**Hand-over note: visit to the regional education authority**

The authority is tendering for a wooden motorised biplane kit for craft lessons, ages 11 to 13. Pupils build it, switch on the propeller and push the model along a desk. It does not fly.

**Volume and contract**
- 1,000 kits a year, called off in lots of about 100. The contract runs one year, with options, so any tooling must pay back within it.
- Price decides the award: 12 euro a kit at most, cells included.
- Lost pieces must be sold singly.

**Size**
- The finished model stands in a storage bay: at most 190 long, 190 wide and 85 mm high, propeller turning.
- At most 160 g with cells.
- One unbuilt kit lies in a tray of 310 x 220 x 35 mm.

**Use**
- Dry classrooms. Two double lessons to build; pupils do not solder.
- 3 V from two AA cells (LR6, up to 14.5 x 50.5 mm), which the schools stock. Running power 0.15 W, so that a set outlasts the term.
- Pupils change cells without tools.
- Children pick it up by the upper wing. It must not come apart.
- A hand on the upper wing pushes it along, pressing with 20 N.
- A finger presses the switch with 20 N. The fin's top takes a sideways knock of 5 N.
- A finger that stops the propeller feels no more than 0.5 N at the blade tip.
- With the propeller blocked and left on, nothing may overheat, and the model must work again afterwards. The authority's laboratory will test this to EN 62115.

**Our side**
We are a small workshop with a bench lathe, printers, a router, a laser, saws and a soldering bench. Regular suppliers cover mouldings, pressed metal, wire parts, motors, electrical parts and timber.

The designer's answer:

**1. What a classroom does to the model**

Three loads size the structure: 20 N from a hand on the upper wing, 20 N from a finger on the switch, and 5 N sideways at the fin's top. The model weighs about 1.3 N, so hands matter far more than weight. The other hard points are the price and a propeller that children will stop with their fingers.

**2. One sheet of 2.5 mm MDF**

Moulded parts would look rounder. But even a modest 5,000 euro of moulds adds 5 euro to each of the first 1,000 kits, out of 12. Laser-cut plates need no tooling, and a lost piece can be cut alone. Birch plywood is stronger but dearer, and only the lower wing, under a hand on the upper wing's end, is overloaded in MDF.

I take MDF's bending strength as 30 MPa and allow 18.
- Upper wing, hand in the middle, struts 98 mm apart: 20 x 98 / 4 = 490 N mm on a chord of 42.4 mm gives 11 MPa.
- At 2 mm thickness that becomes 17 MPa, with almost nothing left for scatter.
- At 4 mm the wood grows from about 38 to 61 g, and the model comes to 156 g, close to the 160 g limit.
- Upper wing, hand on its end, 8 mm outside a strut: 20 x 8 = 160 N mm on the 20 mm of chord that the slot leaves gives 8 MPa. A wing as long as the lower one would reach 36 mm outside and see 35 MPa.

So every plate is 2.5 mm. Slots are 2.7 mm wide and their tabs, except those in the upper wing, are glued, because a dry fit would depend on each batch's thickness.

**3. Cells between the wings, under a wing that pulls off**

The cells are the heaviest item, so they lie across the lower wing, just behind the main axle, and balance the motor on the nose. The open holder is 15 mm high in a gap of 22 mm.

The alternative is a fixed upper wing with room to lift a cell out. Holder, cell and fingers need about 45 mm, which puts the wing's top at 84.5 mm, right at the height limit. I make the upper wing removable instead.

Each strut ends in two sprung prongs, 11.3 mm across in a slot of 11 mm. The grip runs along the slot, where sheet thickness does not matter. Each prong tapers from 2.7 mm to a neck of about 1.4 mm, with a relief beside it so that it can bend. I estimate 6 N of hold from all four, against the 1.3 N model.

The upper wing is 114 mm across and ends 8 mm outside its struts. With the model held, a press on its end lifts it off the other strut only at about 3 x 98 / 8 = 37 N. At the lower wing's span, 36 mm outside, 8 N would do it. The front edge stays weak: it lies 13.9 mm ahead of the 27 mm long struts, so a press there tips the wing off them at about 6 x 13.5 / 13.9 = 6 N.

**4. A small, flat propeller straight on the motor**

A size-130 motor turns the propeller directly. It stalls at 3.5 N mm, so a 27.5 mm blade presses with 3.5 / 27.5 = 0.13 N. A 5:1 reducer would bring that to 0.64 N, over the limit, and add cost.

The blades have no pitch. The model is pushed by hand, so thrust is not needed, and pitch would only load the motor. I estimate the drag at 0.13 N mm, within the motor's 0.6 N mm running torque. A propeller filling the 85 mm height would have a 38.5 mm radius. In a sheet of fixed thickness, drag torque grows with about the fourth power of radius, so it would need 0.5 N mm, close to the motor's 0.6.

Propeller and hub disc are epoxied on the 2 mm shaft through 2.1 mm bores. Over 5 mm of length, at 2 MPa, the glue carries 63 N mm.

Two ribs hold the motor. Their windows follow its two flats, which take the torque, and its terminal block stops against the rear rib.

**5. Left on with the propeller blocked**

The motor's resistance is 3 / 0.53 = 5.7 ohm. A one-shot fuse would end the lesson, so I use a resettable one that holds 0.1 A and trips at 0.2 A. Running takes 0.15 / 3 = 0.05 A. A stall through the highest resistance of a new fuse, 4.5 ohm, and about 0.3 ohm in the cells still draws 0.29 A and trips it. Any current too low to trip it leaves at most 0.2² x 5.7 = 0.23 W in the motor. The fuse itself takes up to 3² / (4 x 6) = 0.38 W and can near 100 °C, against the ABS holder and within a child's reach. It resets once switched off and cool.

**6. Undercarriage set by the holder's holes**

Each gear bracket passes up through fuselage and lower wing and locates one on the other. A peg on its tab enters a fixing hole of the bought holder. Those holes are 23 mm apart, which sets the brackets and gives a track of 28.6 mm. One piece does three jobs, but the stance is narrow.

The 28 mm wheels run on a 4 mm beech dowel. With the hand over the axle but 15 mm off the centre line, one wheel carries nearly everything, about 21 N, 2.8 mm outside the middle of its bracket: 59 N mm, or 9 MPa in the dowel. Shoulders on the dowel stop the retaining rings, leave each wheel 0.6 mm of end play with the axle centred, and keep glue away from it.

At the tail, two 22 mm discs run on a shorter pin whose shoulders hold the cheeks 5.9 mm apart.

**7. Switch, fin and leads**

- The rocker switch snaps into the fuselage behind the wings. A 20 N press there, between axles 62.5 mm apart, gives 276 N mm and 10 MPa beside the hole.
- The fin's 14.3 mm tab sees 5 x 32 = 160 N mm, or 11 MPa.
- Leads are 26 AWG, held by hot-melt dabs. A keyed two-pole plug joins the wired holder to the rest, so pupils solder nothing and cannot reverse it.

The wings' arrow outlines, the struts' stars and the scored panel lines are decoration.

**Making**

- 20 plates of 13 shapes: laser-cut MDF, scored first, then holes, then outlines less small bridges. I expect them to nest on one sheet of 280 x 180 mm.
- Main axle and tail pin: sawn from one beech dowel, ends faced and shouldered on the lathe.
- Bought: motor, holder, cells, switch, fuse, leads, plug and socket, blade receptacles, glues.
- The shop solders the leads to motor and holder and crimps their plugs.

**Assembly**

1. Push out the plates and trim the round ones.
2. Glue the ribs into the nose. Slide the motor in from behind to its stop; epoxy it and fix its leads.
3. Glue on the lower wing and push both gear brackets, glued too, up through it.
4. Pass the axle through, add wheels and rings, and glue the rings from outside.
5. Snap in the switch and push on its receptacles.
6. Stack cheek, pin, discs and cheek. Glue the stack's tabs into the fuselage, then the spigots from outside.
7. Glue in the fin, struts and socket. Fix the leads.
8. Glue the wired holder over the pegs and plug it in.
9. Epoxy on the propeller and hub disc, flush with the shaft's end.
10. Fit the cells and press on the upper wing, dry.

For new cells, only the upper wing comes off.

**Check against the brief**

- Size: met, 167 x 170 x 74 mm with the propeller turning.
- Mass: 133 g estimated; to be tested on a scale.
- Tray: to be tested with the first nested sheet.
- Hand, 20 N: strength met in the middle of the wing, at 11 MPa there and up to 12 MPa in the lower wing (10 x 37.5 N mm on 30.7 mm of chord; the glued fuselage backs its slots). On the upper wing's ends it is met in that wing, at 8 MPa, but missed in the lower one: one strut then carries 20 x 106 / 98 = 21.6 N instead of 10, which gives about 12 x 21.6 / 10 = 26 MPa, against the 18 allowed. Hold missed at the upper wing's front edge, where about 6 N tips it off the struts. Stability missed ahead of the main axle, where the model tips onto its nose, and more than 11 to 15 mm off the centre line, where it falls sideways. Before release, wide axles, one ahead of the upper wing and one behind the switch, must put the wheels around both, and the struts must reach forward under the upper wing's front edge. Fuselage, lower wing, struts, leads, brackets, dowels, mass and price then have to be worked out again.
- Switch, 20 N: met, 10 of 18 MPa. Fin, 5 N: strength met, 11 of 18 MPa; a model that nobody holds falls over. Standing would take wheels 5 x 66.5 / 1.3 = 256 mm to each side, so the fall must be tested.
- Blade tip: met for a blade held still, 0.13 N; the blow from a turning blade is to be tested, but I expect a miss. At 3600 rpm rotor and propeller hold about 0.025 J, which 0.5 N takes 0.025 / 0.5 = 0.05 m to stop, and a finger yields only millimetres. Before release, a slower motor and lighter blades have to be worked out, and may cost more; the force of a held blade and the fuse then need new sums.
- Blocked propeller and EN 62115: to be tested, once the fuse has a guard and a gap to the holder.
- Running power, 0.15 W: to be tested. At 0.05 A, cells of about 2 Ah last 40 h; the authority must say how many hours a term takes.
- Cells without tools: met; only the dry wing comes off. The largest LR6 fits: the cradles are 14.6 mm wide and 5 mm stays for the spring.
- Lifting by the upper wing: to be tested, since the grip varies with the laser's scatter. At the front edge a pull tips the wing off at about 6 x 13.5 / 40.9 = 2 N, but at 0.7 N if only 0.1 of the 0.3 mm grip is left: missed, against 1.3 N. The prongs need a positive catch.
- Two double lessons: to be tested. The teacher should handle the epoxy.
- Single pieces: met; each plate can be cut alone, axle and pin are turned from stock dowel, and the rest is bought.
- Price: not costed; parts and shop hours for lots of 100 must be added up against 12 euro before the bid. Tool-free plates, one sheet thickness, direct drive and bought electrics serve it.

Known weak spots: the centre of mass lies an estimated 5.4 mm behind the axle, so the tail carries only 5.4 / 62.5 = 9% of the weight. An axle farther forward would help, but would stretch the bracket between axle and peg. The narrow track lets the model fall sideways at an estimated 18 degrees. The drawing has none of the changes needed before release yet: it still shows the narrow axles, the short struts, and the present lower wing, motor, blades and prongs, and an unguarded fuse.

design.py (build123d, millimetres) builds the pieces and their assembly, and ends with product, the parts list, where each made piece names the folder of its shop programs. Its other words: bodies: what moves as one, the first standing still; joins: how the copies of a body hold; joints: a tree, each at 0 in the pose drawn; holds_by: the pair that keeps a setting, or hand, or load; loose: taken away before the rest moves; rolls: how it runs on the floor; cables: drawn only; order: each copy with the way it comes from, and how far; show: about six seconds of the product at work; along: threaded on before the wire is fixed; carries: the load of its use; yearly: how many are made in a year; spec: the ratings, loads, sizes and flows of such a product; drives: what moves each axis. Part 1 of 2:

FILE: design.py
"""Motorised biplane kit of laser-cut MDF. x runs from nose to tail, y along the span, z up."""
import math

from build123d import *


# Sheet, tabs and fits
T = 2.5                      # every plate; the slots follow it when a batch measures otherwise
PLAY = 0.2                   # glue gap of tabs and spigots: twice the laser's scatter
LEAD_IN = 0.4                # chamfer on tabs
SLOT_W = T + PLAY
SLOT_L = 12.2                # for ribs, brackets and cheeks
STRUT_SLOT_L, FIN_SLOT_L = 11, 14.5
SCORE_W, SCORE_DEPTH = 0.2, 0.3
DOWEL = 4                    # stock beech dowel
SPIGOT_D, SPIGOT_CHAMFER = 2.5, 0.3      # turned ends of both axles
RUNNING_PLAY = 0.4
END_PLAY = 0.3               # at each side of a wheel, set by the axles' shoulders

# Bridges hold the plates in the kit sheet. Each leaves a stub; the round plates' are trimmed off
BRIDGE_W, WIDE_BRIDGE_W, STUB = 0.6, 1.5, 0.2
LOWER_BRIDGE = (-6.7, 62)    # on the lower wing's leading edge
FIN_BRIDGES = [(11, 30.5), (20, 3.5)]
RIB_BRIDGE_DROP = 1.3

# Stations from the nose, and heights over the floor
DECK = 34.5                  # top of the fuselage
RIB_X = (4, 16.5)            # front faces
AXLE_X = 42
WING_X = 48.2                # middle of the struts
SWITCH_X = 84
CHEEK_X = 102
FIN_X = 122.5
WING_GAP = 22

# Fuselage with tailplane: (x, half width)
NOSE_W, NOSE_L = 12, 8.7
NECK_W = 9.5
SHOULDER = (24.3, 16.2)
BELLY_FRONT = (38, 19.2)
BELLY = (54, 20.2)
BELLY_REAR = (71, 19)
TAIL_ROOT = (117.6, 12.6)
TAIL_TIP_FRONT, TAIL_REAR, TAIL_W = 122.4, 135.4, 29
STERN_X, STERN_W = 137.8, 9

# Wings, from the middle of the struts: (x, half span)
HALF_SPAN = 85
STRUT_Y = 49
CORNER_R = 1
UPPER_CENTRE = (-27.4, 26.5)
UPPER_ROOTS = (-18.2, -15.9)         # leading edge inside and outside the arrow
UPPER_HALF_SPAN = 57                 # just outside the struts, so that a hand on the end doesn't lever the wing off
UPPER_BOW = (-14.8, 53.5)
UPPER_TIP_X, UPPER_TIP_R, UPPER_REAR = -12.5, 3, 15
UPPER_ARROW_X = -29.3
LOWER_ROOTS = (-16.2, -13.6)
LOWER_TIP_X, LOWER_TIP_R, LOWER_REAR = 6.7, 5, 14.5
LOWER_ARROW_X = -27.6
ARROW_Y, ARROW_L, ARROW_W, SHANK_W = 47.7, 7, 9.6, 5.2
PANEL_APEX = (10, 54.5)              # scored seam of the tip panel
PANEL_BEND = [(0, 55.3), (-9.9, 55)]
PANEL_RUN = [(-12.3, 50), (-23.3, 24.8)]
PANEL_HOOK = [(-24.8, 22.5), (-26.8, 21.3)]

# Strut
STRUT_L = 27
STAR_R, STAR_INNER_R, STAR_H = 5.2, 2, 6.3
NOTCH_DEPTH = 9.3            # between the two prongs of the upper tab
RELIEF_W, RELIEF_DEPTH = 2.5, 6.1        # a relief beside each prong lets it spring
PRONG_ROOT, PRONG_NECK = 2.7, 1.3        # each prong tapers from the relief's foot to a rounded neck under its head
PRONG_LAND = 0.3             # of the head, which alone bears on the slot's end
PRONG_RAMP = 0.8             # length of the head's lead-in, shallow so that it doesn't lock
PRONG_GRIP = 0.3             # across both heads, over the upper wing's slot: more than both cuts scatter

# Fin, from the middle of its tab
FIN_ROOT = (-12.2, 18.5)
FIN_H, FIN_TOP_FRONT = 32, 12.2
SPUR_X, SPUR_END, SPUR_H = 31.5, 35.3, 3.1
FIN_SEAM = [(-2.7, 3.4), (17.5, 28.4)]

# Motor ribs
RIB_H, RIB_FLAT, RIB_W = 24, 21, 28.6
WINDOW_PLAY = 0.3

# Undercarriage
WHEEL_D = 28
TYRE_SEAM_D = 18.2
SPOKE_HOLES, SPOKE_HOLE_D, SPOKE_CIRCLE_D = 10, 2.2, 11.6
RING_D = 10
BRACKET_Y = 11.5
BRACKET_W, BRACKET_FOOT, BRACKET_R = 16.5, 6.5, 7
BRACKET_TAB = 2 * T - 0.5    # stays below the holder on a thin sheet
TAIL_WHEEL_D = 22
TAIL_TRAIL = 2.5             # pin behind the middle of the tab

# Propeller: (radius, half width) along a blade
PROP_R = 27.5
BLADES = 4
BLADE_ROOT, BLADE_BELLY, BLADE_END = (2.5, 2.5), (13, 3.8), (26.3, 1.35)
PROP_BOSS_D = 9
PROP_ANGLE = -5
HUB_D = 6.4                  # flush with the shaft's end; it lies on the propeller, without the glue's thickness

# Size-130 motor, from the can's front face rearward
MOTOR_X = 1
MOTOR_D, MOTOR_FLATS, MOTOR_L = 20.3, 15.3, 25
CAN_L, CAN_WALL, CAN_EDGE_R = 20, 0.5, 1.2
BOSS_D, BOSS_FRONT, BOSS_REAR, BOSS_BLEND = 6.15, 1.6, 2.1, 1
SHAFT_D, SHAFT_OUT, SHAFT_L, SHAFT_CHAMFER = 2, 10.5, 38, 0.3
SHAFT_BORE = SHAFT_D + 0.1           # a slip fit for epoxy: MDF would split on a press fit
JOURNAL_D = SHAFT_D + 0.04
VENT_Y, VENT_W, VENT_SPAN = 3.8, 1.6, (6.5, 14)
DIMPLE_AT, DIMPLE = (-3.5, 13.3), (2, 0.6)
STOP_AT, STOP_SIZE = 1.9, (1.6, 3.4)
CAP_WALL, CAP_STEP, CAP_EDGE_R = 1.5, 0.7, 1
BUSH_D, BUSH_L = 5, 2
MAGNET_BORE, MAGNET_ARC, MAGNET_SPAN = 13.8, 90, (2.7, 15)
POLES = 3
CORE_D, CORE_SPAN = 13, (4.5, 13.5)
CORE_HUB_D, POLE_W, SHOE_T, SHOE_W = 4.4, 1.8, 0.9, 9.6
COIL_T, COIL_SPAN = 1.2, (2.2, 4.8)
COMMUTATOR_D, COMMUTATOR_SPAN = 3.6, (17, 23.3)
COLLAR_D, COLLAR_L, SHAFT_FLOAT = 3.6, 1, 0.1
BRUSH_T, BRUSH_W, BRUSH_AT = 0.3, 2, 20.8
TAG_Y, TAG_DROP = 4, 11
TAG_BLOCK_L, TAG_BLOCK_H = 7, 2      # the cap's terminal block, which stops the motor at the rear rib

# Open holder for two IEC LR6 (AA) cells
HOLDER_X = 50.5
HOLDER_W, HOLDER_L, HOLDER_H = 32, 60, 15
HOLDER_WALL, HOLDER_END, HOLDER_R = 1, 1.8, 1
HOLDER_BAY, HOLDER_SILL = 20, 5.5   # finger bay in each side wall
HOLDER_PANEL_L, HOLDER_PANEL_SILL, HOLDER_PANEL_DEPTH = 55.4, 1.4, 0.2  # sunk field in each side wall
HOLDER_SLIT_Y, HOLDER_SLIT = 25.5, (1.2, 6)
EYE_D, EYE_DEPTH = 8.6, 0.6
CELL_D, CELL_L, CELL_PITCH = 14.3, 50.3, 15.2
CELL_CAN_L, CELL_NUB_D = 49.1, 5.1
CRADLE_D, CRADLE_LIP = 14.6, 0.4     # takes the largest LR6, 14.5
RIVET_D, RIVET_HEAD_D, RIVET_HEAD_T = 2.5, 4, 0.4
CONTACT_D, CONTACT_T, LINK_W = 6.5, 0.5, 3
SPRING_WIRE, SPRING_FREE = 0.5, 9
FIXING_D, PEG_W = 3.5, 2             # the holder's two fixing holes, and the gear brackets' pegs in them
FUSE_D, FUSE_T, FUSE_PITCH, FUSE_WIRE = 9.4, 5, 5.1, 0.5    # radial PTC in a 1 mm heat sleeve, on the holder's right end

# KCD11 snap-in rocker switch
SWITCH_CUTOUT = (13.8, 8.8)          # KCD11 panel hole
SWITCH_BODY, SWITCH_DEPTH = (13.5, 8.5), 9.5
BEZEL, BEZEL_T = (15, 10.5), 1.5
ROCKER, ROCKER_H, ROCKER_THROW = (10.4, 6.4), 3.3, 24
ROCKER_SKIRT, ROCKER_DISH = 1, 0.8
ROCKER_PIN_D, ROCKER_PLAY = 1.5, 0.4
BARB, EAR_T, EAR_W = 0.6, 0.6, 4
TERMINAL, TERMINAL_L, TERMINAL_X = (0.5, 2.8), 6, (0, 5)    # DIN 46244 blades

# Leads and their plugs
LEAD_D = 1.3
RECEPTACLE, RECEPTACLE_H, RECEPTACLE_BACK = (3, 9), 7.5, 2.5  # flag type
CRIMP_Y, CRIMP_DROP = 2, 5.5
CONTACT_GRIP = 0.03
SOCKET, SOCKET_DEPTH = (12, 7.4, 5.8), 6.5                  # keyed two-pole pair of the XH kind
PLUG, PLUG_FLANGE, PLUG_KEY = (12.5, 5.7, 4.1), 1.5, 1.2
POLE_PITCH, POLE_PIN, POLE_PIN_L, CRIMP_L = 2.5, 0.64, 4.5, 3
SOCKET_Y = 56.5                      # on the right lower wing, with its mouth at the trailing edge
DAB_L, DAB_H, DAB_PITCH, DAB_RIM, DAB_LEAD_H = 5, 2.8, 2.4, 2, 1    # hot-melt dabs that hold the leads
DECK_DAB, WING_DAB = (25.2, 11.5), (48, 56.5)               # (x, y)
STRUT_DAB, HOLDER_DAB = (58, 47), (63, 43.5)                # (x, z)

# Worked out
BELLY_Z = DECK - T
LOWER_TOP = DECK + T
UPPER_Z = LOWER_TOP + WING_GAP
AXLE_Z = WHEEL_D / 2
WHEEL_Y = BRACKET_Y + T / 2 + END_PLAY       # inner face
RING_Y = WHEEL_Y + T + END_PLAY
TAIL_GAP = 2 * T + 3 * END_PLAY              # between the cheeks
CHEEK_Y, TAIL_WHEEL_Y = (TAIL_GAP + T) / 2, (END_PLAY + T) / 2
SPIGOT_L = T + SPIGOT_CHAMFER
BRACKET_TAB_X = HOLDER_X + PEG_W / 2 - (SLOT_L - PLAY) / 2   # its rear end carries the peg
PIN_X, PIN_Z = CHEEK_X + TAIL_TRAIL, TAIL_WHEEL_D / 2
SHAFT_Z = DECK + RIB_H / 2
HUB_X = MOTOR_X - SHAFT_OUT                  # front faces
PROP_X = HUB_X + T
CELL_H = HOLDER_WALL + CELL_D / 2
CONTACT_Y = HOLDER_L / 2 - HOLDER_END        # inside of the end walls
SOCKET_X, SOCKET_Z = WING_X + LOWER_REAR, LOWER_TOP + SOCKET[2] / 2
SPRING_FITTED = 2 * CONTACT_Y - CONTACT_T - RIVET_HEAD_T - CELL_L
SIDES = (-1, 1)
CELL_Z = LOWER_TOP + CELL_H
CELL_X = {side: HOLDER_X + side * CELL_PITCH / 2 for side in SIDES}  # the front cell's minus lies at -y
RIVET_Y = HOLDER_L / 2 - EYE_DEPTH + RIVET_HEAD_T  # outer heads
ON_BASE = (Align.CENTER, Align.CENTER, Align.MIN)
UNDER_TOP = (Align.CENTER, Align.CENTER, Align.MAX)
AFT_OF = (Align.MIN, Align.CENTER, Align.CENTER)
AHEAD_OF = (Align.MAX, Align.CENTER, Align.CENTER)


def both_sides(x, y):
    return [(x, y), (x, -y)]


def tab(slot, length, root, way, split=False):
    """The tab for a slot of that length, with lead-ins, standing up (way 1) or down (-1) from the edge at height root."""
    half = (slot - PLAY) / 2
    side = [(half, -1), (half, length - LEAD_IN), (half - LEAD_IN, length)]
    if split:  # the middle third is notched out
        side += [(half / 3, length), (half / 3, 0)]
    return [(way * x, root + way * y) for x, y in side + [(-x, y) for x, y in reversed(side)]]


def on_rim(sketch, *points):
    """The places on a plate's outline that lie nearest to the points, each with its x along the edge."""
    places = []
    for point in map(Vector, points):
        edge = min(sketch.face().outer_wire().edges(), key=lambda e: e.distance_to(point))
        spot = edge.closest_points(point)[0]
        way = edge.tangent_at(spot)
        places.append(Location(spot, (0, 0, math.degrees(math.atan2(way.Y, way.X)))))
    return places


def arrow(tip_x, roots):
    """A missile on the leading edge, from its inner root round to its outer root."""
    barb_x = tip_x + ARROW_L
    inner, outer = ARROW_Y - SHANK_W / 2, ARROW_Y + SHANK_W / 2
    return [(roots[0], inner), (barb_x, inner), (barb_x, ARROW_Y - ARROW_W / 2), (tip_x, ARROW_Y),
            (barb_x, ARROW_Y + ARROW_W / 2), (barb_x, outer), (roots[1], outer)]


def motor_section(d, flats):
    """The round section with two flats of a size-130 motor."""
    with BuildSketch() as section:
        Circle(d / 2)
        Rectangle(d, flats, mode=Mode.INTERSECT)
    return section.sketch


def prong_reliefs(notch, prongs):
    """The cuts that free a strut's two prongs from its shoulders and leave each a tapered leaf under a head."""
    inside, outside, head = notch / 2, notch / 2 + PRONG_ROOT, prongs / 2
    foot, tip = WING_GAP - RELIEF_DEPTH, WING_GAP + T
    ends = (outside + RELIEF_W, foot + RELIEF_W / 2), (outside, foot + RELIEF_W / 2)
    with BuildSketch() as reliefs:
        with BuildLine():
            Polyline(ends[1], (outside, WING_GAP), (head, tip - PRONG_RAMP - PRONG_LAND), (head, tip - PRONG_RAMP),
                     (head - LEAD_IN, tip), (outside + RELIEF_W, tip), ends[0])
            ThreePointArc(ends[0], (outside + RELIEF_W / 2, foot), ends[1])
        make_face()
        Polygon((inside, foot), (outside - PRONG_NECK, WING_GAP), (inside, WING_GAP + CORNER_R), align=None)
        fillet([v for v in reliefs.vertices() if math.isclose(v.Y, WING_GAP)], CORNER_R)
        mirror(about=Plane.YZ)
    return reliefs.sketch


def wing_seams():
    with BuildLine() as seams:
        Line((STRUT_SLOT_L / 2 - SCORE_W, STRUT_Y + SLOT_W / 2 - SCORE_W), PANEL_APEX)
        ThreePointArc(PANEL_APEX, *PANEL_BEND)
        ThreePointArc(PANEL_BEND[-1], *PANEL_RUN)
        ThreePointArc(PANEL_RUN[-1], *PANEL_HOOK)
        mirror(about=Plane.XZ)
    return seams.edges()


def fin_seams():
    with BuildLine() as seams:
        Line(*FIN_SEAM)
    return seams.edges()


def wheel_seams():
    with BuildLine() as seams:
        CenterArc((0, 0), TYRE_SEAM_D / 2, 0, 360)
    return seams.edges()


def make_fuselage():
    with BuildPart() as fuselage:
        with BuildSketch() as plan:
            with BuildLine():
                Polyline((0, 0), (0, NOSE_W), (NOSE_L, NOSE_W), (NOSE_L, NECK_W))
                ThreePointArc((NOSE_L, NECK_W), SHOULDER, BELLY_FRONT)
                ThreePointArc(BELLY_FRONT, BELLY, BELLY_REAR)
                Polyline(BELLY_REAR, TAIL_ROOT, (TAIL_TIP_FRONT, TAIL_W), (TAIL_REAR, TAIL_W),
                         (TAIL_REAR, STERN_W), (STERN_X, STERN_W), (STERN_X, 0))
                mirror(about=Plane.XZ)
            make_face()
            fillet([v for v in plan.vertices() if math.isclose(abs(v.Y), TAIL_W)], CORNER_R)
            with Locations(*on_rim(plan, *both_sides(*BELLY), (STERN_X, 0))):
                Rectangle(WIDE_BRIDGE_W, 2 * STUB)
            with Locations(*[(x + T / 2, 0) for x in RIB_X]):
                Rectangle(SLOT_W, SLOT_L, mode=Mode.SUBTRACT)
            with Locations(*both_sides(BRACKET_TAB_X, BRACKET_Y), *both_sides(CHEEK_X, CHEEK_Y)):
                Rectangle(SLOT_L, SLOT_W, mode=Mode.SUBTRACT)
            with Locations((FIN_X, 0)):
                Rectangle(FIN_SLOT_L, SLOT_W, mode=Mode.SUBTRACT)
            with Locations((SWITCH_X, 0)):  # switch hole
                Rectangle(*SWITCH_CUTOUT, mode=Mode.SUBTRACT)
        extrude(amount=T)
    return fuselage.part


def make_lower_wing():
    missile = arrow(LOWER_ARROW_X, LOWER_ROOTS)
    with BuildPart() as wing:
        with BuildSketch() as plan:
            with BuildLine():
                Polyline((LOWER_ROOTS[0], 0), *missile, (LOWER_TIP_X, HALF_SPAN), (LOWER_REAR, HALF_SPAN), (LOWER_REAR, 0))
                mirror(about=Plane.XZ)
            make_face()
            for corner_x, radius in ((LOWER_TIP_X, LOWER_TIP_R), (LOWER_REAR, CORNER_R)):
                fillet([v for v in plan.vertices() if math.dist((v.X, abs(v.Y)), (corner_x, HALF_SPAN)) < 0.1], radius)
            with Locations(*on_rim(plan, *both_sides(*LOWER_BRIDGE), (LOWER_REAR, 0))):
                Rectangle(WIDE_BRIDGE_W, 2 * STUB)
            with Locations(*both_sides(0, STRUT_Y)):
                Rectangle(STRUT_SLOT_L, SLOT_W, mode=Mode.SUBTRACT)
            with Locations(*both_sides(BRACKET_TAB_X - WING_X, BRACKET_Y)):  # for the gear brackets
                Rectangle(SLOT_L, SLOT_W, mode=Mode.SUBTRACT)
        extrude(amount=T)
    return wing.part


def make_upper_wing():
    missile = arrow(UPPER_ARROW_X, UPPER_ROOTS)
    seams = wing_seams()
    with BuildPart() as wing:
        with BuildSketch() as plan:
            with BuildLine():
                Polyline((UPPER_CENTRE[0], 0), UPPER_CENTRE, *missile)
                ThreePointArc(missile[-1], UPPER_BOW, (UPPER_TIP_X, UPPER_HALF_SPAN))
                Polyline((UPPER_TIP_X, UPPER_HALF_SPAN), (UPPER_REAR, UPPER_HALF_SPAN), (UPPER_REAR, 0))
                mirror(about=Plane.XZ)
            make_face()
            for corner_x, radius in ((UPPER_TIP_X, UPPER_TIP_R), (UPPER_REAR, CORNER_R)):
                fillet([v for v in plan.vertices() if math.dist((v.X, abs(v.Y)), (corner_x, UPPER_HALF_SPAN)) < 0.1], radius)
            with Locations(*on_rim(plan, *both_sides(*UPPER_BOW), (UPPER_REAR, 0))):
                Rectangle(WIDE_BRIDGE_W, 2 * STUB)
            with Locations(*both_sides(0, STRUT_Y)):
                Rectangle(STRUT_SLOT_L, SLOT_W, mode=Mode.SUBTRACT)
        extrude(amount=T)
        with BuildSketch(Plane.XY.offset(T)):
            trace(seams, SCORE_W)
        extrude(amount=-SCORE_DEPTH, mode=Mode.SUBTRACT)
    return wing.part


def make_strut():
    star = [Vector(0, STAR_INNER_R if k % 2 else STAR_R).rotate(Axis.Z, 36 * k) + Vector(0, STAR_H) for k in range(10)]
    prongs = STRUT_SLOT_L + PRONG_GRIP  # across both, before the wing goes on
    notch = STRUT_SLOT_L / 3
    reliefs = prong_reliefs(notch, prongs)
    with BuildPart() as strut:
        with BuildSketch() as side:
            Rectangle(STRUT_L, WING_GAP, align=(Align.CENTER, Align.MIN))
            with Locations(*on_rim(side, (-STRUT_L / 2, WING_GAP / 2), (STRUT_L / 2, WING_GAP / 2))):
                Rectangle(BRIDGE_W, 2 * STUB)
            Polygon(*tab(prongs + PLAY, T, WING_GAP, 1), align=None)
            with Locations((0, WING_GAP)):
                Rectangle(notch, 2 * NOTCH_DEPTH, mode=Mode.SUBTRACT)
            add(reliefs, mode=Mode.SUBTRACT)
            Polygon(*tab(STRUT_SLOT_L, T, 0, -1), align=None)
            Polygon(*star, align=None, mode=Mode.SUBTRACT)
        extrude(amount=T)
    return strut.part


def make_fin():
    seams = fin_seams()
    with BuildPart() as fin:
        with BuildSketch() as side:
            Polygon((FIN_ROOT[0], 0), (FIN_ROOT[1], 0), (SPUR_X, FIN_H - SPUR_H), (SPUR_END, FIN_H - SPUR_H),
                    (SPUR_END, FIN_H), (FIN_TOP_FRONT, FIN_H), align=None)
            fillet(side.vertices().group_by(Axis.Y)[-1].sort_by(Axis.X)[0], CORNER_R)
            with Locations(*on_rim(side, *FIN_BRIDGES)):
                Rectangle(BRIDGE_W, 2 * STUB)
            Polygon(*tab(FIN_SLOT_L, T, 0, -1), align=None)
        extrude(amount=T)
        with BuildSketch(Plane.XY.offset(T)):
            trace(seams, SCORE_W)
        extrude(amount=-SCORE_DEPTH, mode=Mode.SUBTRACT)
    return fin.part


def make_motor_rib():
    window = motor_section(MOTOR_D + WINDOW_PLAY, MOTOR_FLATS + WINDOW_PLAY)  # size-130 can, 20.4 x 15.4 at most
    top, foot = (RIB_FLAT / 2, RIB_H / 2), (RIB_FLAT / 2, -RIB_H / 2)
    with BuildPart() as rib:
        with BuildSketch() as front:
            with BuildLine():
                Line((0, foot[1]), foot)
                ThreePointArc(foot, (RIB_W / 2, 0), top)
                Line(top, (0, top[1]))
                mirror(about=Plane.YZ)
            make_face()
            with Locations(*on_rim(front, *[(side * RIB_W / 2, -RIB_BRIDGE_DROP) for side in SIDES])):
                Rectangle(BRIDGE_W, 2 * STUB)
            Polygon(*tab(SLOT_L, T, foot[1], -1, split=True), align=None)
            add(window, mode=Mode.SUBTRACT)
        extrude(amount=T)
    return rib.part


def make_gear_bracket():
    half, drop = BRACKET_W / 2, BELLY_Z - AXLE_Z
    tab_x = BRACKET_TAB_X - AXLE_X
    with BuildPart() as bracket:
        with BuildSketch() as side:
            Rectangle(BRACKET_W, drop + BRACKET_FOOT, align=(Align.CENTER, Align.MAX))
            fillet(side.vertices().group_by(Axis.Y)[0], BRACKET_R)
            Polygon((half, 0), (half, -drop / 2), (tab_x + half, -T), (tab_x + half, 0), align=None)  # rear shoulder
            with Locations(*on_rim(side, (-half, -T), (half, -drop * 3 / 4))):
                Rectangle(BRIDGE_W, 2 * STUB)
            with Locations((tab_x, 0)):  # through the fuselage into the lower wing
                Polygon(*tab(SLOT_L, BRACKET_TAB, 0, 1), align=None)
            with Locations((HOLDER_X - AXLE_X, 0)):  # on through the holder's floor
                Polygon(*tab(PEG_W + PLAY, 3 * T, 0, 1), align=None)
            with Locations((0, -drop)):
                Circle((DOWEL + RUNNING_PLAY) / 2, mode=Mode.SUBTRACT)
        extrude(amount=T)
    return bracket.part


def make_tail_cheek():
    half, drop = BRACKET_W / 2, BELLY_Z - PIN_Z
    eye_r = half - TAIL_TRAIL
    with BuildPart() as cheek:
        with BuildSketch() as side:
            with BuildLine():
                Polyline((half, -drop), (half, 0), (-half, 0), (-half, -drop / 4), (TAIL_TRAIL - eye_r, -drop))
                ThreePointArc((TAIL_TRAIL - eye_r, -drop), (TAIL_TRAIL, -drop - eye_r), (half, -drop))
            make_face()
            with Locations(*on_rim(side, (-half, -T), (half, -drop * 3 / 4))):
                Rectangle(BRIDGE_W, 2 * STUB)
            Polygon(*tab(SLOT_L, T, 0, 1, split=True), align=None)
            with Locations((TAIL_TRAIL, -drop)):
                Circle((SPIGOT_D + PLAY) / 2, mode=Mode.SUBTRACT)
        extrude(amount=T)
    return cheek.part


def make_main_wheel():
    with BuildPart() as wheel:
        with BuildSketch():
            Circle(WHEEL_D / 2)
            Circle((DOWEL + RUNNING_PLAY) / 2, mode=Mode.SUBTRACT)
            with PolarLocations(SPOKE_CIRCLE_D / 2, SPOKE_HOLES):
                Circle(SPOKE_HOLE_D / 2, mode=Mode.SUBTRACT)
        extrude(amount=T)
        with BuildSketch(Plane.XY.offset(T)):
            Circle((TYRE_SEAM_D + SCORE_W) / 2)
            Circle((TYRE_SEAM_D - SCORE_W) / 2, mode=Mode.SUBTRACT)
        extrude(amount=-SCORE_DEPTH, mode=Mode.SUBTRACT)
    return wheel.part


def disc(outside, bore):
    with BuildPart() as part:
        with BuildSketch():
            Circle(outside / 2)
            Circle(bore / 2, mode=Mode.SUBTRACT)
        extrude(amount=T)
    return part.part


def make_retaining_ring():
    return disc(RING_D, SPIGOT_D + PLAY)


def make_tail_wheel():
    return disc(TAIL_WHEEL_D, DOWEL + RUNNING_PLAY)


def make_hub_disc():
    return disc(HUB_D, SHAFT_BORE)


def make_propeller():
    with BuildPart() as propeller:
        with BuildSketch() as front:
            with BuildLine():
                for k in range(BLADES):
                    lead = [Vector(r, -w).rotate(Axis.Z, k * 360 / BLADES) for r, w in (BLADE_ROOT, BLADE_BELLY, BLADE_END)]
                    trail = [Vector(r, w).rotate(Axis.Z, k * 360 / BLADES) for r, w in (BLADE_END, BLADE_BELLY, BLADE_ROOT)]
                    ThreePointArc(*lead)
                    ThreePointArc(lead[-1], Vector(PROP_R, 0).rotate(Axis.Z, k * 360 / BLADES), trail[0])
                    ThreePointArc(*trail)
            make_face()
            Circle(PROP_BOSS_D / 2)
            with Locations(*on_rim(front, (-PROP_R, 0), (PROP_R, 0))):  # on opposite tips, in balance
                Rectangle(BRIDGE_W, 2 * STUB)
            Circle(SHAFT_BORE / 2, mode=Mode.SUBTRACT)
        extrude(amount=T)
    return propeller.part


def shouldered_dowel(between_shoulders):
    with BuildPart() as axle:
        Cylinder(DOWEL / 2, between_shoulders)
        chamfer(axle.edges().filter_by(GeomType.CIRCLE), SPIGOT_CHAMFER)
        Cylinder(SPIGOT_D / 2, between_shoulders + 2 * SPIGOT_L)
        ends = axle.faces().sort_by(Axis.Z)
        chamfer([ends[0].edge(), ends[-1].edge()], SPIGOT_CHAMFER)
    return axle.part


def make_main_axle():
    """Lies dry in brackets and wheels. The rings stop on its shoulders, which also keep their glue from the wheels."""
    return shouldered_dowel(2 * RING_Y)


def make_tail_pin():
    """Its shoulders space the cheeks, and both tail wheels run loose between them."""
    return shouldered_dowel(TAIL_GAP)


# The bought motor: z runs rearward from the can's front face, and the flats face y.
def make_motor_can():
    outside = motor_section(MOTOR_D, MOTOR_FLATS)
    inside = motor_section(MOTOR_D - 2 * CAN_WALL, MOTOR_FLATS - 2 * CAN_WALL)
    with BuildPart() as can:
        extrude(outside, amount=CAN_L)
        fillet(can.edges().filter_by(Axis.Z), CAN_EDGE_R)
        fillet(can.edges().group_by(Axis.Z)[0], CAN_EDGE_R - CAN_WALL / 2)
        Cylinder(BOSS_D / 2, BOSS_FRONT, align=UNDER_TOP)
        fillet(can.edges().filter_by(lambda e: e.is_closed).sort_by(Axis.Z)[-1], BOSS_BLEND)
        fillet(can.edges().group_by(Axis.Z)[0], LEAD_IN)
        with BuildSketch(Plane.XY.offset(CAN_WALL)) as room:
            add(inside)
            fillet(room.vertices(), CAN_EDGE_R - CAN_WALL)
        extrude(amount=CAN_L, mode=Mode.SUBTRACT)
        with Locations((0, 0, CAN_WALL - BOSS_FRONT)):
            Cylinder(BUSH_D / 2, BUSH_L, align=ON_BASE, mode=Mode.SUBTRACT)
        Cylinder(COLLAR_D / 2, 2 * BOSS_FRONT, mode=Mode.SUBTRACT)
        with Locations((VENT_Y, MOTOR_FLATS / 2, VENT_SPAN[0])):  # lanced slit in the upper flat
            Box(VENT_W, 3 * CAN_WALL, VENT_SPAN[1] - VENT_SPAN[0], align=ON_BASE, mode=Mode.SUBTRACT)
        with Locations((DIMPLE_AT[0], MOTOR_FLATS / 2, DIMPLE_AT[1])):
            Box(DIMPLE[0], CAN_WALL, DIMPLE[1], mode=Mode.SUBTRACT)
        with Locations(*[(side * MOTOR_D / 2, 0, STOP_AT) for side in (1, -1)]):  # notches of the magnet stops
            Box(3 * CAN_WALL, STOP_SIZE[1], STOP_SIZE[0], mode=Mode.SUBTRACT)
    return can.part


def make_motor_bush():
    with BuildPart() as bush:
        Cylinder(BUSH_D / 2, BUSH_L, align=ON_BASE)
        Hole(JOURNAL_D / 2)
    return bush.part


def make_motor_magnet():
    with BuildPart() as magnet:
        with BuildSketch(Plane.XZ.rotated((0, 0, -MAGNET_ARC / 2))):
            with Locations((MAGNET_BORE / 2, MAGNET_SPAN[0])):
                Rectangle((MOTOR_D - MAGNET_BORE) / 2 - CAN_WALL, MAGNET_SPAN[1] - MAGNET_SPAN[0], align=Align.MIN)
        revolve(axis=Axis.Z, revolution_arc=MAGNET_ARC)
    return magnet.part


def make_motor_brush():
    """A leaf that bears on the commutator and leaves the cap downward as a solder tag."""
    face = COMMUTATOR_D / 2
    leaf = [(face, face), (face, -face), (TAG_Y, -MOTOR_FLATS / 3), (TAG_Y, -TAG_DROP)]
    with BuildPart() as brush:
        with BuildSketch():
            Polygon(*leaf, *[(x + BRUSH_T, y) for x, y in reversed(leaf)], align=None)
        extrude(amount=BRUSH_W / 2, both=True)
    return brush.part


def make_motor_end_cap():
    outside = motor_section(MOTOR_D, MOTOR_FLATS)
    stepped = motor_section(MOTOR_D - 2 * CAP_STEP, MOTOR_FLATS)
    room = motor_section(MOTOR_D - 2 * CAP_WALL, MOTOR_FLATS - 2 * CAP_WALL)
    with BuildPart() as cap:
        for section, keep in ((outside, Keep.BOTTOM), (stepped, Keep.TOP)):  # cover above, brush carrier below
            with BuildPart() as half:
                with BuildSketch(Plane.XY.offset(CAN_L)) as outline:
                    add(section)
                    fillet(outline.vertices(), CAN_EDGE_R)
                extrude(amount=MOTOR_L - CAN_L)
                fillet(half.edges().group_by(Axis.Z)[-1], CAP_EDGE_R)
                split(bisect_by=Plane.XZ, keep=keep)
        with Locations((0, 0, MOTOR_L)):
            Cylinder(BOSS_D / 2, BOSS_REAR, align=ON_BASE)
        with Locations((0, -MOTOR_FLATS / 2, MOTOR_L)):  # terminal block, between the tags
            Box(2 * TAG_Y, TAG_BLOCK_H, TAG_BLOCK_L, align=(Align.CENTER, Align.MAX, Align.MAX))
        with BuildSketch(Plane.XY.offset(CAN_L)):
            add(room)
        extrude(amount=MOTOR_L - CAN_L - CAP_WALL, mode=Mode.SUBTRACT)
        Hole(JOURNAL_D / 2)
        with Locations(*[(side * (TAG_Y + BRUSH_T / 2), -MOTOR_FLATS / 2, CAN_L) for side in (1, -1)]):  # brush slots
            Box(BRUSH_T, 3 * CAP_WALL, BRUSH_AT + BRUSH_W - CAN_L, align=ON_BASE, mode=Mode.SUBTRACT)
    return cap.part


def make_motor_rotor():
    """Shaft, thrust collar, laminated three-pole core, its three coils and the commutator."""
    stack = CORE_SPAN[1] - CORE_SPAN[0]
    with BuildPart() as rotor:
        with Locations((0, 0, -SHAFT_OUT)):
            Cylinder(SHAFT_D / 2, SHAFT_L, align=ON_BASE)
        chamfer(rotor.edges().filter_by(GeomType.CIRCLE), SHAFT_CHAMFER)
        with BuildSketch(Plane.XY.offset(CORE_SPAN[0])):
            with PolarLocations(CORE_D / 2, POLES):
                Rectangle(CORE_D / 2 - CORE_HUB_D / 2, SHOE_W, align=(Align.MAX, Align.CENTER))
            Circle(CORE_D / 2, mode=Mode.INTERSECT)
            Circle(CORE_D / 2 - SHOE_T, mode=Mode.SUBTRACT)
            with PolarLocations(0, POLES):
                Rectangle((CORE_D - SHOE_T) / 2, POLE_W, align=(Align.MIN, Align.CENTER))
            Circle(CORE_HUB_D / 2)
        extrude(amount=stack)
        with BuildSketch(*[Plane.YZ.rotated((0, 0, k * 360 / POLES)).offset(COIL_SPAN[0]) for k in range(POLES)]):
            with Locations((0, sum(CORE_SPAN) / 2)):
                RectangleRounded(POLE_W + 2 * COIL_T, stack + 2 * COIL_T, COIL_T)
        extrude(amount=COIL_SPAN[1] - COIL_SPAN[0])
        with Locations((0, 0, CAN_WALL - BOSS_FRONT + BUSH_L + SHAFT_FLOAT)):
            Cylinder(COLLAR_D / 2, COLLAR_L, align=ON_BASE)
        with Locations((0, 0, COMMUTATOR_SPAN[0])):
            Cylinder(COMMUTATOR_D / 2, COMMUTATOR_SPAN[1] - COMMUTATOR_SPAN[0], align=ON_BASE)
    return rotor.part


# The bought cell holder: its cells lie along y.
def make_cell_holder():
    with BuildPart() as holder:
        with BuildSketch():
            RectangleRounded(HOLDER_W, HOLDER_L, HOLDER_R)
        extrude(amount=HOLDER_H)
        with BuildSketch(Plane.XZ):  # two cradles whose lips snap over the cells
            with Locations(*[(side * CELL_PITCH / 2, HOLDER_WALL + CRADLE_D / 2) for side in SIDES]):
                Circle(CRADLE_D / 2)
                Rectangle(CELL_D - 2 * CRADLE_LIP, HOLDER_H, align=(Align.CENTER, Align.MIN))
        extrude(amount=CONTACT_Y, both=True, mode=Mode.SUBTRACT)
        with Locations((0, 0, HOLDER_WALL)):  # open between the walls, but for a ridge in the middle
            with GridLocations(0, CONTACT_Y + HOLDER_BAY, 1, 2):
                Box(CELL_PITCH, CONTACT_Y - HOLDER_BAY, HOLDER_H, align=ON_BASE, mode=Mode.SUBTRACT)
        with BuildSketch(Plane.YZ):
            with Locations((0, HOLDER_SILL)):
                RectangleRounded(HOLDER_BAY, HOLDER_H, 2 * HOLDER_R, align=(Align.CENTER, Align.MIN))
            with Locations((HOLDER_SLIT_Y, HOLDER_H), (-HOLDER_SLIT_Y, HOLDER_H)):
                Rectangle(*HOLDER_SLIT, align=(Align.CENTER, Align.MAX))
        extrude(amount=HOLDER_W, both=True, mode=Mode.SUBTRACT)
        with Locations(*[(side * HOLDER_W / 2, 0, HOLDER_PANEL_SILL) for side in SIDES]):
            Box(2 * HOLDER_PANEL_DEPTH, HOLDER_PANEL_L, HOLDER_H, align=ON_BASE, mode=Mode.SUBTRACT)
        with Locations(*both_sides(0, BRACKET_Y)):  # fixing holes
            Hole(FIXING_D / 2)
        for side in (1, -1):
            with Locations(Plane((0, side * HOLDER_L / 2, CELL_H), x_dir=(1, 0, 0), z_dir=(0, side, 0))):
                with GridLocations(CELL_PITCH, 0, 2, 1):
                    CounterBoreHole(RIVET_D / 2, EYE_D / 2, EYE_DEPTH, HOLDER_END)
    return holder.part


def make_holder_rivet():
    """Holds a contact to the end wall and takes the lead outside; z = 0 is the wall's inside."""
    wall = HOLDER_END - EYE_DEPTH
    with BuildPart() as rivet:
        with Locations((0, 0, -CONTACT_T)):
            Cylinder(RIVET_HEAD_D / 2, RIVET_HEAD_T, align=UNDER_TOP)
            Cylinder(RIVET_D / 2, CONTACT_T + wall, align=ON_BASE)
        with Locations((0, 0, wall)):
            Cylinder(RIVET_HEAD_D / 2, RIVET_HEAD_T, align=ON_BASE)
    return rivet.part


def make_holder_contact():
    with BuildPart() as contact:
        Cylinder(CONTACT_D / 2, CONTACT_T, align=UNDER_TOP)
        Hole(RIVET_D / 2)
    return contact.part


def make_holder_link():
    """The strip that puts the two cells in series."""
    with BuildPart() as link:
        with BuildSketch():
            Rectangle(CELL_PITCH, LINK_W)
            with GridLocations(CELL_PITCH, 0, 2, 1):
                Circle(CONTACT_D / 2, mode=Mode.SUBTRACT)
        extrude(amount=-CONTACT_T)
    return link.part


def make_holder_spring():
    """Contact spring, squeezed from SPRING_FREE to its fitted length; its last turn is an eye under the rivet."""
    with BuildPart() as spring:
        Cylinder(CONTACT_D / 2, SPRING_FITTED, align=UNDER_TOP)
        with Locations((0, 0, -CONTACT_T)):
            Cylinder(CONTACT_D / 2 - SPRING_WIRE, SPRING_FITTED, align=UNDER_TOP, mode=Mode.SUBTRACT)
        Hole(RIVET_D / 2)
    return spring.part


def make_fuse():
    """Lies flat on the holder's end wall, z = 0. Its upper leg is bent onto the plus rivet; the lower one takes the red lead."""
    reach = CELL_PITCH / 2
    with BuildPart() as fuse:
        Cylinder(FUSE_D / 2, FUSE_T, align=ON_BASE)
        fillet(fuse.edges().filter_by(GeomType.CIRCLE), CORNER_R)
        with BuildSketch(Plane.YZ):
            with Locations(*[(side * FUSE_PITCH / 2, FUSE_T / 2) for side in SIDES]):
                Circle(FUSE_WIRE / 2)
        extrude(amount=-reach)
        with Locations((-reach, -FUSE_PITCH / 2, RIVET_Y - HOLDER_L / 2)):  # solder joint
            Cylinder(RIVET_D / 2, FUSE_T / 2 + EYE_DEPTH, align=ON_BASE)
    return fuse.part


def make_cell():
    with BuildPart() as cell:
        Cylinder(CELL_D / 2, CELL_CAN_L, align=ON_BASE)
        chamfer(cell.edges().filter_by(GeomType.CIRCLE), LEAD_IN)
        Cylinder(CELL_NUB_D / 2, CELL_L, align=ON_BASE)
    return cell.part


# The bought switch: z = 0 is the panel's face.
def make_switch_body():
    half = SWITCH_BODY[0] / 2
    with BuildPart() as body:
        with BuildSketch():
            RectangleRounded(*BEZEL, LEAD_IN)
        extrude(amount=BEZEL_T)
        Box(*SWITCH_BODY, SWITCH_DEPTH, align=UNDER_TOP)
        with BuildSketch(Plane.XZ):  # barbs under the panel
            Polygon((half, -T), (half, -T - 5 * BARB), (half + BARB, -T), align=None)
            mirror(about=Plane.YZ)
        extrude(amount=EAR_W / 2, both=True)
        with Locations(*[(side * (half - 1.5 * EAR_T), 0, -EAR_T) for side in (1, -1)]):  # room for the ears to spring into
            Box(EAR_T, SWITCH_BODY[1], SWITCH_DEPTH - 3 * EAR_T, align=UNDER_TOP, mode=Mode.SUBTRACT)
        with Locations((0, 0, BEZEL_T)):
            Box(ROCKER[0] + ROCKER_PLAY, ROCKER[1] + ROCKER_PLAY, BEZEL_T + ROCKER_H, align=UNDER_TOP, mode=Mode.SUBTRACT)
        with BuildSketch(Plane.XZ):
            Circle((ROCKER_PIN_D + ROCKER_PLAY / 4) / 2)
        extrude(amount=SWITCH_BODY[1] / 2, both=True, mode=Mode.SUBTRACT)
        with Locations(*[(x, 0, -SWITCH_DEPTH) for x in TERMINAL_X]):
            Box(*TERMINAL, TERMINAL_L, align=UNDER_TOP)
    return body.part


def make_switch_rocker():
    half = ROCKER[0] / 2
    with BuildPart() as rocker:
        with BuildSketch(Plane.XZ):
            Circle(half)
            Polygon((-half, -ROCKER_SKIRT), (half, -ROCKER_SKIRT), (half, ROCKER_H), (0, ROCKER_H - ROCKER_DISH), (-half, ROCKER_H),
                    align=None, mode=Mode.INTERSECT)
        extrude(amount=ROCKER[1] / 2, both=True)
        with BuildSketch(Plane.XZ):
            Circle(ROCKER_PIN_D / 2)
        extrude(amount=SWITCH_BODY[1] / 2 - ROCKER_PLAY / 4, both=True)
    return rocker.part


def make_blade_receptacle():
    with BuildPart() as receptacle:
        with BuildSketch():
            with Locations((0, -RECEPTACLE_BACK)):
                RectangleRounded(*RECEPTACLE, CORNER_R, align=(Align.CENTER, Align.MIN))
        extrude(amount=-RECEPTACLE_H)
        Box(TERMINAL[0] - CONTACT_GRIP, TERMINAL[1] - CONTACT_GRIP, TERMINAL_L + 0.5, align=UNDER_TOP, mode=Mode.SUBTRACT)
        with BuildSketch(Plane.XZ.offset(-CRIMP_Y)):  # the lead goes in as far as its crimp
            with Locations((0, -CRIMP_DROP)):
                Circle(LEAD_D / 2)
        extrude(amount=-RECEPTACLE[1], mode=Mode.SUBTRACT)
    return receptacle.part


# The bought plug and socket: x = 0 is the socket's mouth, and the plug comes from +x.
def make_lead_socket():
    with BuildPart() as socket:
        Box(*SOCKET, align=AHEAD_OF)
        Box(SOCKET_DEPTH, PLUG[1] + PLAY, PLUG[2] + PLAY, align=AHEAD_OF, mode=Mode.SUBTRACT)
        with Locations((0, 0, SOCKET[2] / 2)):  # keyway
            Box(SOCKET_DEPTH, PLUG_KEY + PLAY, SOCKET[2], align=AHEAD_OF, mode=Mode.SUBTRACT)
        with Locations(*both_sides(-SOCKET_DEPTH, POLE_PITCH / 2)):
            Box(POLE_PIN_L, POLE_PIN, POLE_PIN, align=AFT_OF)
        with BuildSketch(Plane.YZ.offset(-SOCKET[0])):  # the leads go in as far as their crimps
            with GridLocations(POLE_PITCH, 0, 2, 1):
                Circle(LEAD_D / 2)
        extrude(amount=CRIMP_L, mode=Mode.SUBTRACT)
    return socket.part


def make_lead_plug():
    back = PLUG[0] - SOCKET_DEPTH
    with BuildPart() as plug:
        with Locations((-SOCKET_DEPTH, 0)):
            Box(*PLUG, align=AFT_OF)
        chamfer(plug.faces().sort_by(Axis.X)[0].edges(), LEAD_IN)
        with Locations((back, 0)):
            Box(PLUG_FLANGE, SOCKET[1], SOCKET[2], align=AHEAD_OF)
            Box(PLUG[0] - LEAD_IN, PLUG_KEY, SOCKET[2] / 2, align=(Align.MAX, Align.CENTER, Align.MIN))
        with Locations(*both_sides(-SOCKET_DEPTH, POLE_PITCH / 2)):
            Box(POLE_PIN_L + 1, POLE_PIN - CONTACT_GRIP, POLE_PIN - CONTACT_GRIP, align=AFT_OF, mode=Mode.SUBTRACT)
        with BuildSketch(Plane.YZ.offset(back)):
            with GridLocations(POLE_PITCH, 0, 2, 1):
                Circle(LEAD_D / 2)
        extrude(amount=-CRIMP_L, mode=Mode.SUBTRACT)
    return plug.part


def glue_dab(leads):
    """Hot-melt glue over leads that lie side by side along x."""
    with BuildPart() as dab:
        Box(DAB_L, (leads - 1) * DAB_PITCH + 2 * DAB_RIM, DAB_H, align=ON_BASE)
        fillet(dab.edges().group_by(Axis.Z)[-1], CORNER_R)
        with BuildSketch(Plane.YZ):
            with Locations((0, DAB_LEAD_H)):
                with GridLocations(DAB_PITCH, 0, leads, 1):
                    Circle(LEAD_D / 2)
        extrude(amount=DAB_L, both=True, mode=Mode.SUBTRACT)
    return dab.part


def make_glue_dab():
    return glue_dab(2)


def make_small_glue_dab():
    return glue_dab(1)


def lengthwise(x, y, z):
    """Place of a plate that stands fore and aft, with its middle at y."""
    return Location((x, y + T / 2, z), (90, 0, 0))


def outward(x, y, z):
    """Place of a piece whose own z points away from the centre line, starting at y."""
    return Location((x, y, z), (-90 if y > 0 else 90, 0, 0))


def on_shaft(x, angle=0):
    """Place of a piece on the propeller's axis, with its own z pointing aft."""
    return Location((x, 0, SHAFT_Z)) * Plane.YZ.location * Rot(0, 0, angle)


def lead(finish, *points):
    """A 26 AWG lead through points on the airframe."""
    chords = [Vector(b) - Vector(a) for a, b in zip(points, points[1:])]
    tangents = [chords[0], *[a / a.length ** 2 + b / b.length ** 2 for a, b in zip(chords, chords[1:])], chords[-1]]
    ways = [tangent.normalized() for tangent in tangents]
    return {"d": LEAD_D, "finish": finish, "through": [["airframe", list(p), [round(c, 3) for c in w]] for p, w in zip(points, ways)]}

if __name__ == "__main__":
    strut, rib, bracket, cheek = make_strut(), make_motor_rib(), make_gear_bracket(), make_tail_cheek()
    wheel, ring, tail_wheel = make_main_wheel(), make_retaining_ring(), make_tail_wheel()
    magnet, brush = make_motor_magnet(), make_motor_brush()
    rivet, contact, spring = make_holder_rivet(), make_holder_contact(), make_holder_spring()
    cell, receptacle, dab = make_cell(), make_blade_receptacle(), make_glue_dab()
    assembly = Compound(children=[
        Location((0, 0, BELLY_Z)) * make_fuselage(),  # Fuselage-1
        Location((WING_X, 0, DECK)) * make_lower_wing(),  # Lower wing-1
        Location((WING_X, 0, UPPER_Z)) * make_upper_wing(),  # Upper wing-1
        *[lengthwise(WING_X, side * STRUT_Y, LOWER_TOP) * strut for side in SIDES],  # Strut
        lengthwise(FIN_X, 0, DECK) * make_fin(),  # Fin-1
        *[on_shaft(x) * rib for x in RIB_X],  # Motor rib
        *[lengthwise(AXLE_X, side * BRACKET_Y, BELLY_Z) * bracket for side in SIDES],  # Gear bracket
        *[lengthwise(CHEEK_X, side * CHEEK_Y, BELLY_Z) * cheek for side in SIDES],  # Tail cheek
        Location((AXLE_X, 0, AXLE_Z), (90, 0, 0)) * make_main_axle(),  # Main axle-1
        *[outward(AXLE_X, side * WHEEL_Y, AXLE_Z) * wheel for side in SIDES],  # Main wheel
        *[outward(AXLE_X, side * RING_Y, AXLE_Z) * ring for side in SIDES],  # Retaining ring
        Location((PIN_X, 0, PIN_Z), (90, 0, 0)) * make_tail_pin(),  # Tail pin-1
        *[lengthwise(PIN_X, side * TAIL_WHEEL_Y, PIN_Z) * tail_wheel for side in SIDES],  # Tail wheel
        on_shaft(PROP_X, PROP_ANGLE) * make_propeller(),  # Propeller-1
        on_shaft(HUB_X) * make_hub_disc(),  # Hub disc-1
        on_shaft(MOTOR_X) * make_motor_can(),  # Motor can-1
        on_shaft(MOTOR_X) * make_motor_end_cap(),  # Motor end cap-1
        on_shaft(MOTOR_X + CAN_WALL - BOSS_FRONT) * make_motor_bush(),  # Motor bush-1
        *[on_shaft(MOTOR_X, angle) * magnet for angle in (0, 180)],  # Motor magnet
        *[on_shaft(MOTOR_X + BRUSH_AT + BRUSH_W / 2) * Rot(0, angle, 0) * brush for angle in (0, 180)],  # Motor brush
        on_shaft(MOTOR_X) * make_motor_rotor(),  # Motor rotor-1
        Location((HOLDER_X, 0, LOWER_TOP)) * make_cell_holder(),  # Cell holder-1
        *[outward(CELL_X[row], side * CONTACT_Y, CELL_Z) * rivet for row in SIDES for side in SIDES],  # Holder rivet
        *[outward(CELL_X[side], -side * CONTACT_Y, CELL_Z) * contact for side in SIDES],  # Holder contact
        outward(HOLDER_X, -CONTACT_Y, CELL_Z) * make_holder_link(),  # Holder link-1
        *[outward(CELL_X[side], side * CONTACT_Y, CELL_Z) * spring for side in SIDES],  # Holder spring
        *[Location((CELL_X[side], side * (CONTACT_Y - SPRING_FITTED), CELL_Z), (90 * side, 0, 0)) * cell for side in SIDES],  # Cell
        outward(HOLDER_X, HOLDER_L / 2, CELL_Z - FUSE_PITCH / 2) * make_fuse(),  # Fuse-1
        Location((SWITCH_X, 0, DECK)) * make_switch_body(),  # Switch body-1
        Location((SWITCH_X, 0, DECK), (0, -ROCKER_THROW / 2, 0)) * make_switch_rocker(),  # Switch rocker-1
        *[Location((SWITCH_X + x, 0, DECK - SWITCH_DEPTH)) * receptacle for x in TERMINAL_X],  # Blade receptacle
        Location((SOCKET_X, SOCKET_Y, SOCKET_Z)) * make_lead_socket(),  # Lead socket-1
        Location((SOCKET_X, SOCKET_Y, SOCKET_Z)) * make_lead_plug(),  # Lead plug-1
        Location((*DECK_DAB, DECK), (0, 0, 90)) * dab,  # Glue dab-1
        Location((*WING_DAB, DECK), (180, 0, 0)) * dab,  # Glue dab-2
        outward(HOLDER_DAB[0], HOLDER_L / 2, HOLDER_DAB[1]) * dab,  # Glue dab-3
        outward(STRUT_DAB[0], STRUT_Y + T / 2, STRUT_DAB[1]) * make_small_glue_dab(),  # Small glue dab-1
    ])

MOTOR = "brushed DC motor size 130, 3 V, 3600 rpm free, 0.53 A stalled"
HOLDER = "battery holder 2 x AA, 60 x 32 x 15, open, with spring contacts and two fixing holes"
SWITCH = "KCD11 snap-in rocker switch, on-off, 3 A"
PLATES = ["Fuselage", "Lower wing", "Upper wing", "Strut", "Fin", "Motor rib", "Gear bracket", "Tail cheek",
          "Main wheel", "Retaining ring", "Tail wheel", "Propeller", "Hub disc"]
motor_parts = ["Motor can-1", "Motor end cap-1", "Motor bush-1", "Motor magnet-1", "Motor magnet-2",
               "Motor brush-1", "Motor brush-2", "Motor rotor-1"]
holder_parts = ["Cell holder-1", *[f"Holder rivet-{k}" for k in (1, 2, 3, 4)], "Holder contact-1", "Holder contact-2",
                "Holder link-1", "Holder spring-1", "Holder spring-2"]
tag_x, tag_z = MOTOR_X + BRUSH_AT + BRUSH_W / 2, SHAFT_Z - TAG_DROP + LEAD_D / 2
crimp_x = [SWITCH_X + x for x in TERMINAL_X]
mouth_y, crimp_z = RECEPTACLE[1] - RECEPTACLE_BACK, DECK - SWITCH_DEPTH - CRIMP_DROP
fuse_leg = (CELL_X[-1] + FUSE_WIRE, HOLDER_L / 2 + FUSE_T / 2, CELL_Z - FUSE_PITCH)
# The straight run of each lead through its dab
run = (-DAB_L / 2, -DAB_L / 3, DAB_L / 3, DAB_L / 2)
on_deck = {side: [(DECK_DAB[0] + side * DAB_PITCH / 2, DECK_DAB[1] - s, DECK + DAB_LEAD_H) for s in run] for side in SIDES}
on_wing = {side: [(WING_DAB[0] + s, WING_DAB[1] + side * DAB_PITCH / 2, DECK - DAB_LEAD_H) for s in run] for side in SIDES}
on_holder = {row: [(HOLDER_DAB[0] + s, HOLDER_L / 2 + DAB_LEAD_H, HOLDER_DAB[1] + row * DAB_PITCH / 2) for s in run] for row in SIDES}
on_strut = [(STRUT_DAB[0] - s, STRUT_Y + T / 2 + DAB_LEAD_H, STRUT_DAB[1]) for s in run]
# and into the plug and out of the socket
pole_y = {side: SOCKET_Y + side * POLE_PITCH / 2 for side in SIDES}
in_plug = {side: [(SOCKET_X - SOCKET_DEPTH + PLUG[0] + s, pole_y[side], SOCKET_Z) for s in (1, 0, -CRIMP_L)] for side in SIDES}
in_socket = {side: [(SOCKET_X - SOCKET[0] + s, pole_y[side], SOCKET_Z) for s in (CRIMP_L, 0, -1)] for side in SIDES}
UP, DOWN, AHEAD, ASTERN, NEAR, FAR = [0, 0, 1], [0, 0, -1], [-1, 0, 0], [1, 0, 0], [0, -1, 0], [0, 1, 0]

product = {
    "name": "Motorised wooden biplane kit",
    "yearly": 1000,
    "pieces": {
        **{name: {"folder": name.lower().replace(" ", "_"), "material": "MDF", "finish": "MDF"} for name in PLATES},
        "Main axle": {"folder": "main_axle", "material": "beech", "finish": "beech"},
        "Tail pin": {"folder": "tail_pin", "material": "beech", "finish": "beech"},
        "Motor can": {"bought": MOTOR, "material": "steel DC01", "finish": "zinc steel", "grams": 5.2},
        "Motor end cap": {"bought": MOTOR, "material": "PA6", "finish": "#cfcfca plastic", "grams": 0.8},
        "Motor bush": {"bought": MOTOR, "material": "sintered bronze", "finish": "bronze", "grams": 0.2},
        "Motor magnet": {"bought": MOTOR, "material": "ferrite", "finish": "#1c1c1e paint", "grams": 2.2},
        "Motor brush": {"bought": MOTOR, "material": "phosphor bronze", "finish": "copper", "grams": 0.06},
        "Motor rotor": {"bought": MOTOR, "material": "steel C45", "finish": "steel", "grams": 7},
        "Cell holder": {"bought": HOLDER, "material": "ABS", "finish": "black plastic", "grams": 8},
        "Holder rivet": {"bought": HOLDER, "material": "brass C260", "finish": "nickel", "grams": 0.15},
        "Holder contact": {"bought": HOLDER, "material": "steel DC01", "finish": "nickel", "grams": 0.1},
        "Holder link": {"bought": HOLDER, "material": "steel DC01", "finish": "nickel", "grams": 0.1},
        "Holder spring": {"bought": HOLDER, "material": "spring steel", "finish": "nickel", "grams": 0.2},
        "Fuse": {"bought": "resettable PTC fuse, radial, 0.1 A hold, 0.2 A trip, in a glass-fibre sleeve", "finish": "yellow plastic", "grams": 0.3},
        "Cell": {"bought": "CELL AA", "grams": 23},
        "Switch body": {"bought": SWITCH, "material": "PA6", "finish": "black plastic", "grams": 1.8},
        "Switch rocker": {"bought": SWITCH, "material": "PA6", "finish": "red plastic", "grams": 0.3},
        "Blade receptacle": {"bought": "insulated flag receptacle 2.8 x 0.5", "material": "PVC", "finish": "black plastic", "grams": 0.4},
        "Lead socket": {"bought": "keyed 2-pole crimp socket, 2.5 mm pitch, 3 A", "material": "PA6", "finish": "white plastic", "grams": 0.5},
        "Lead plug": {"bought": "keyed 2-pole crimp plug, 2.5 mm pitch, 3 A", "material": "PA6", "finish": "white plastic", "grams": 0.4},
        "Glue dab": {"bought": "hot-melt glue, dab over two leads", "material": "EVA", "finish": "#e6e2d2 plastic", "grams": 0.07},
        "Small glue dab": {"bought": "hot-melt glue, dab over one lead", "material": "EVA", "finish": "#e6e2d2 plastic", "grams": 0.05},
    },
    "bodies": {
        "airframe": ["Fuselage-1"],
        "propeller": ["Motor rotor-1", "Propeller-1", "Hub disc-1"],
        "left wheel": ["Main wheel-1"],
        "right wheel": ["Main wheel-2"],
        "left tail wheel": ["Tail wheel-1"],
        "right tail wheel": ["Tail wheel-2"],
        "rocker": ["Switch rocker-1"],
        "upper wing": ["Upper wing-1"],
    },
    # Wood is joined with white glue; steel and the holder take epoxy. The upper wing and all wheels stay dry.
    "joins": [
        *[[f"{tabbed}-{k}", slotted, "glue"] for k in (1, 2) for tabbed, slotted in (
            ("Gear bracket", "Fuselage-1"), ("Gear bracket", "Lower wing-1"), ("Tail cheek", "Fuselage-1"),
            ("Motor rib", "Fuselage-1"), ("Strut", "Lower wing-1"))],
        ["Lower wing-1", "Fuselage-1", "glue"],
        ["Fin-1", "Fuselage-1", "glue"],
        *[[rod, f"{bored}-{k}", "glue"] for k in (1, 2) for rod, bored in (("Main axle-1", "Retaining ring"), ("Tail pin-1", "Tail cheek"))],
        ["Motor can-1", "Motor rib-1", "glue"],
        ["Motor can-1", "Motor rib-2", "glue"],
        ["Motor rotor-1", "Propeller-1", "glue"],
        ["Motor rotor-1", "Hub disc-1", "glue"],
        ["Hub disc-1", "Propeller-1", "glue"],
        ["Cell holder-1", "Lower wing-1", "glue"],
        ["Fuse-1", "Cell holder-1", "glue"],
        ["Fuse-1", "Holder rivet-2", "solder"],
        ["Cell-1", "Cell holder-1", "snap"],
        ["Cell-2", "Cell holder-1", "snap"],
        ["Switch body-1", "Fuselage-1", "snap"],
        *[["Switch body-1", f"Blade receptacle-{k}", "press"] for k in (1, 2)],  # spring contacts that pull off
        ["Lead socket-1", "Lower wing-1", "glue"],
        ["Lead plug-1", "Lead socket-1", "press"],  # a spring contact that pulls apart
        ["Glue dab-1", "Fuselage-1", "glue"],
        ["Glue dab-2", "Lower wing-1", "glue"],
        ["Glue dab-3", "Cell holder-1", "glue"],
        ["Small glue dab-1", "Strut-2", "glue"],
    ],
    "joints": [
        {"name": "propeller", "type": "hinge", "on": "airframe", "moves": "propeller", "at": [MOTOR_X, 0, SHAFT_Z], "axis": [1, 0, 0]},
        {"name": "left wheel", "type": "hinge", "on": "airframe", "moves": "left wheel", "at": [AXLE_X, -WHEEL_Y - T / 2, AXLE_Z], "axis": NEAR},
        {"name": "right wheel", "type": "hinge", "on": "airframe", "moves": "right wheel", "at": [AXLE_X, WHEEL_Y + T / 2, AXLE_Z], "axis": NEAR},
        *[{"name": name, "type": "hinge", "on": "airframe", "moves": name, "at": [PIN_X, side * TAIL_WHEEL_Y, PIN_Z], "axis": NEAR}
          for name, side in (("left tail wheel", -1), ("right tail wheel", 1))],
        {"name": "switch", "type": "hinge", "on": "airframe", "moves": "rocker", "at": [SWITCH_X, 0, DECK], "axis": FAR,
         "range": [0, ROCKER_THROW], "holds_by": ["Switch rocker-1", "Switch body-1"]},
        # The upper wing sticks on the struts' four sprung prongs, which carry the model when it is lifted by that wing, and is pulled off to change the cells.
        {"name": "wing off", "type": "slide", "on": "airframe", "moves": "upper wing", "at": [WING_X, 0, UPPER_Z],
         "axis": UP, "range": [0, 30], "loose": True, "holds_by": ["Upper wing-1", "Strut-1"]},
    ],
    "drives": [{"joint": "propeller", "by": ["Motor can-1", "Motor rotor-1"], "rated": 0.0006, "peak": 0.0035, "speed": 21600, "brake": False}],
    "rolls": {"along": AHEAD, "wheels": [["left wheel", "Main wheel-1"], ["right wheel", "Main wheel-2"],
                                         ["left tail wheel", "Tail wheel-1"], ["right tail wheel", "Tail wheel-2"]]},
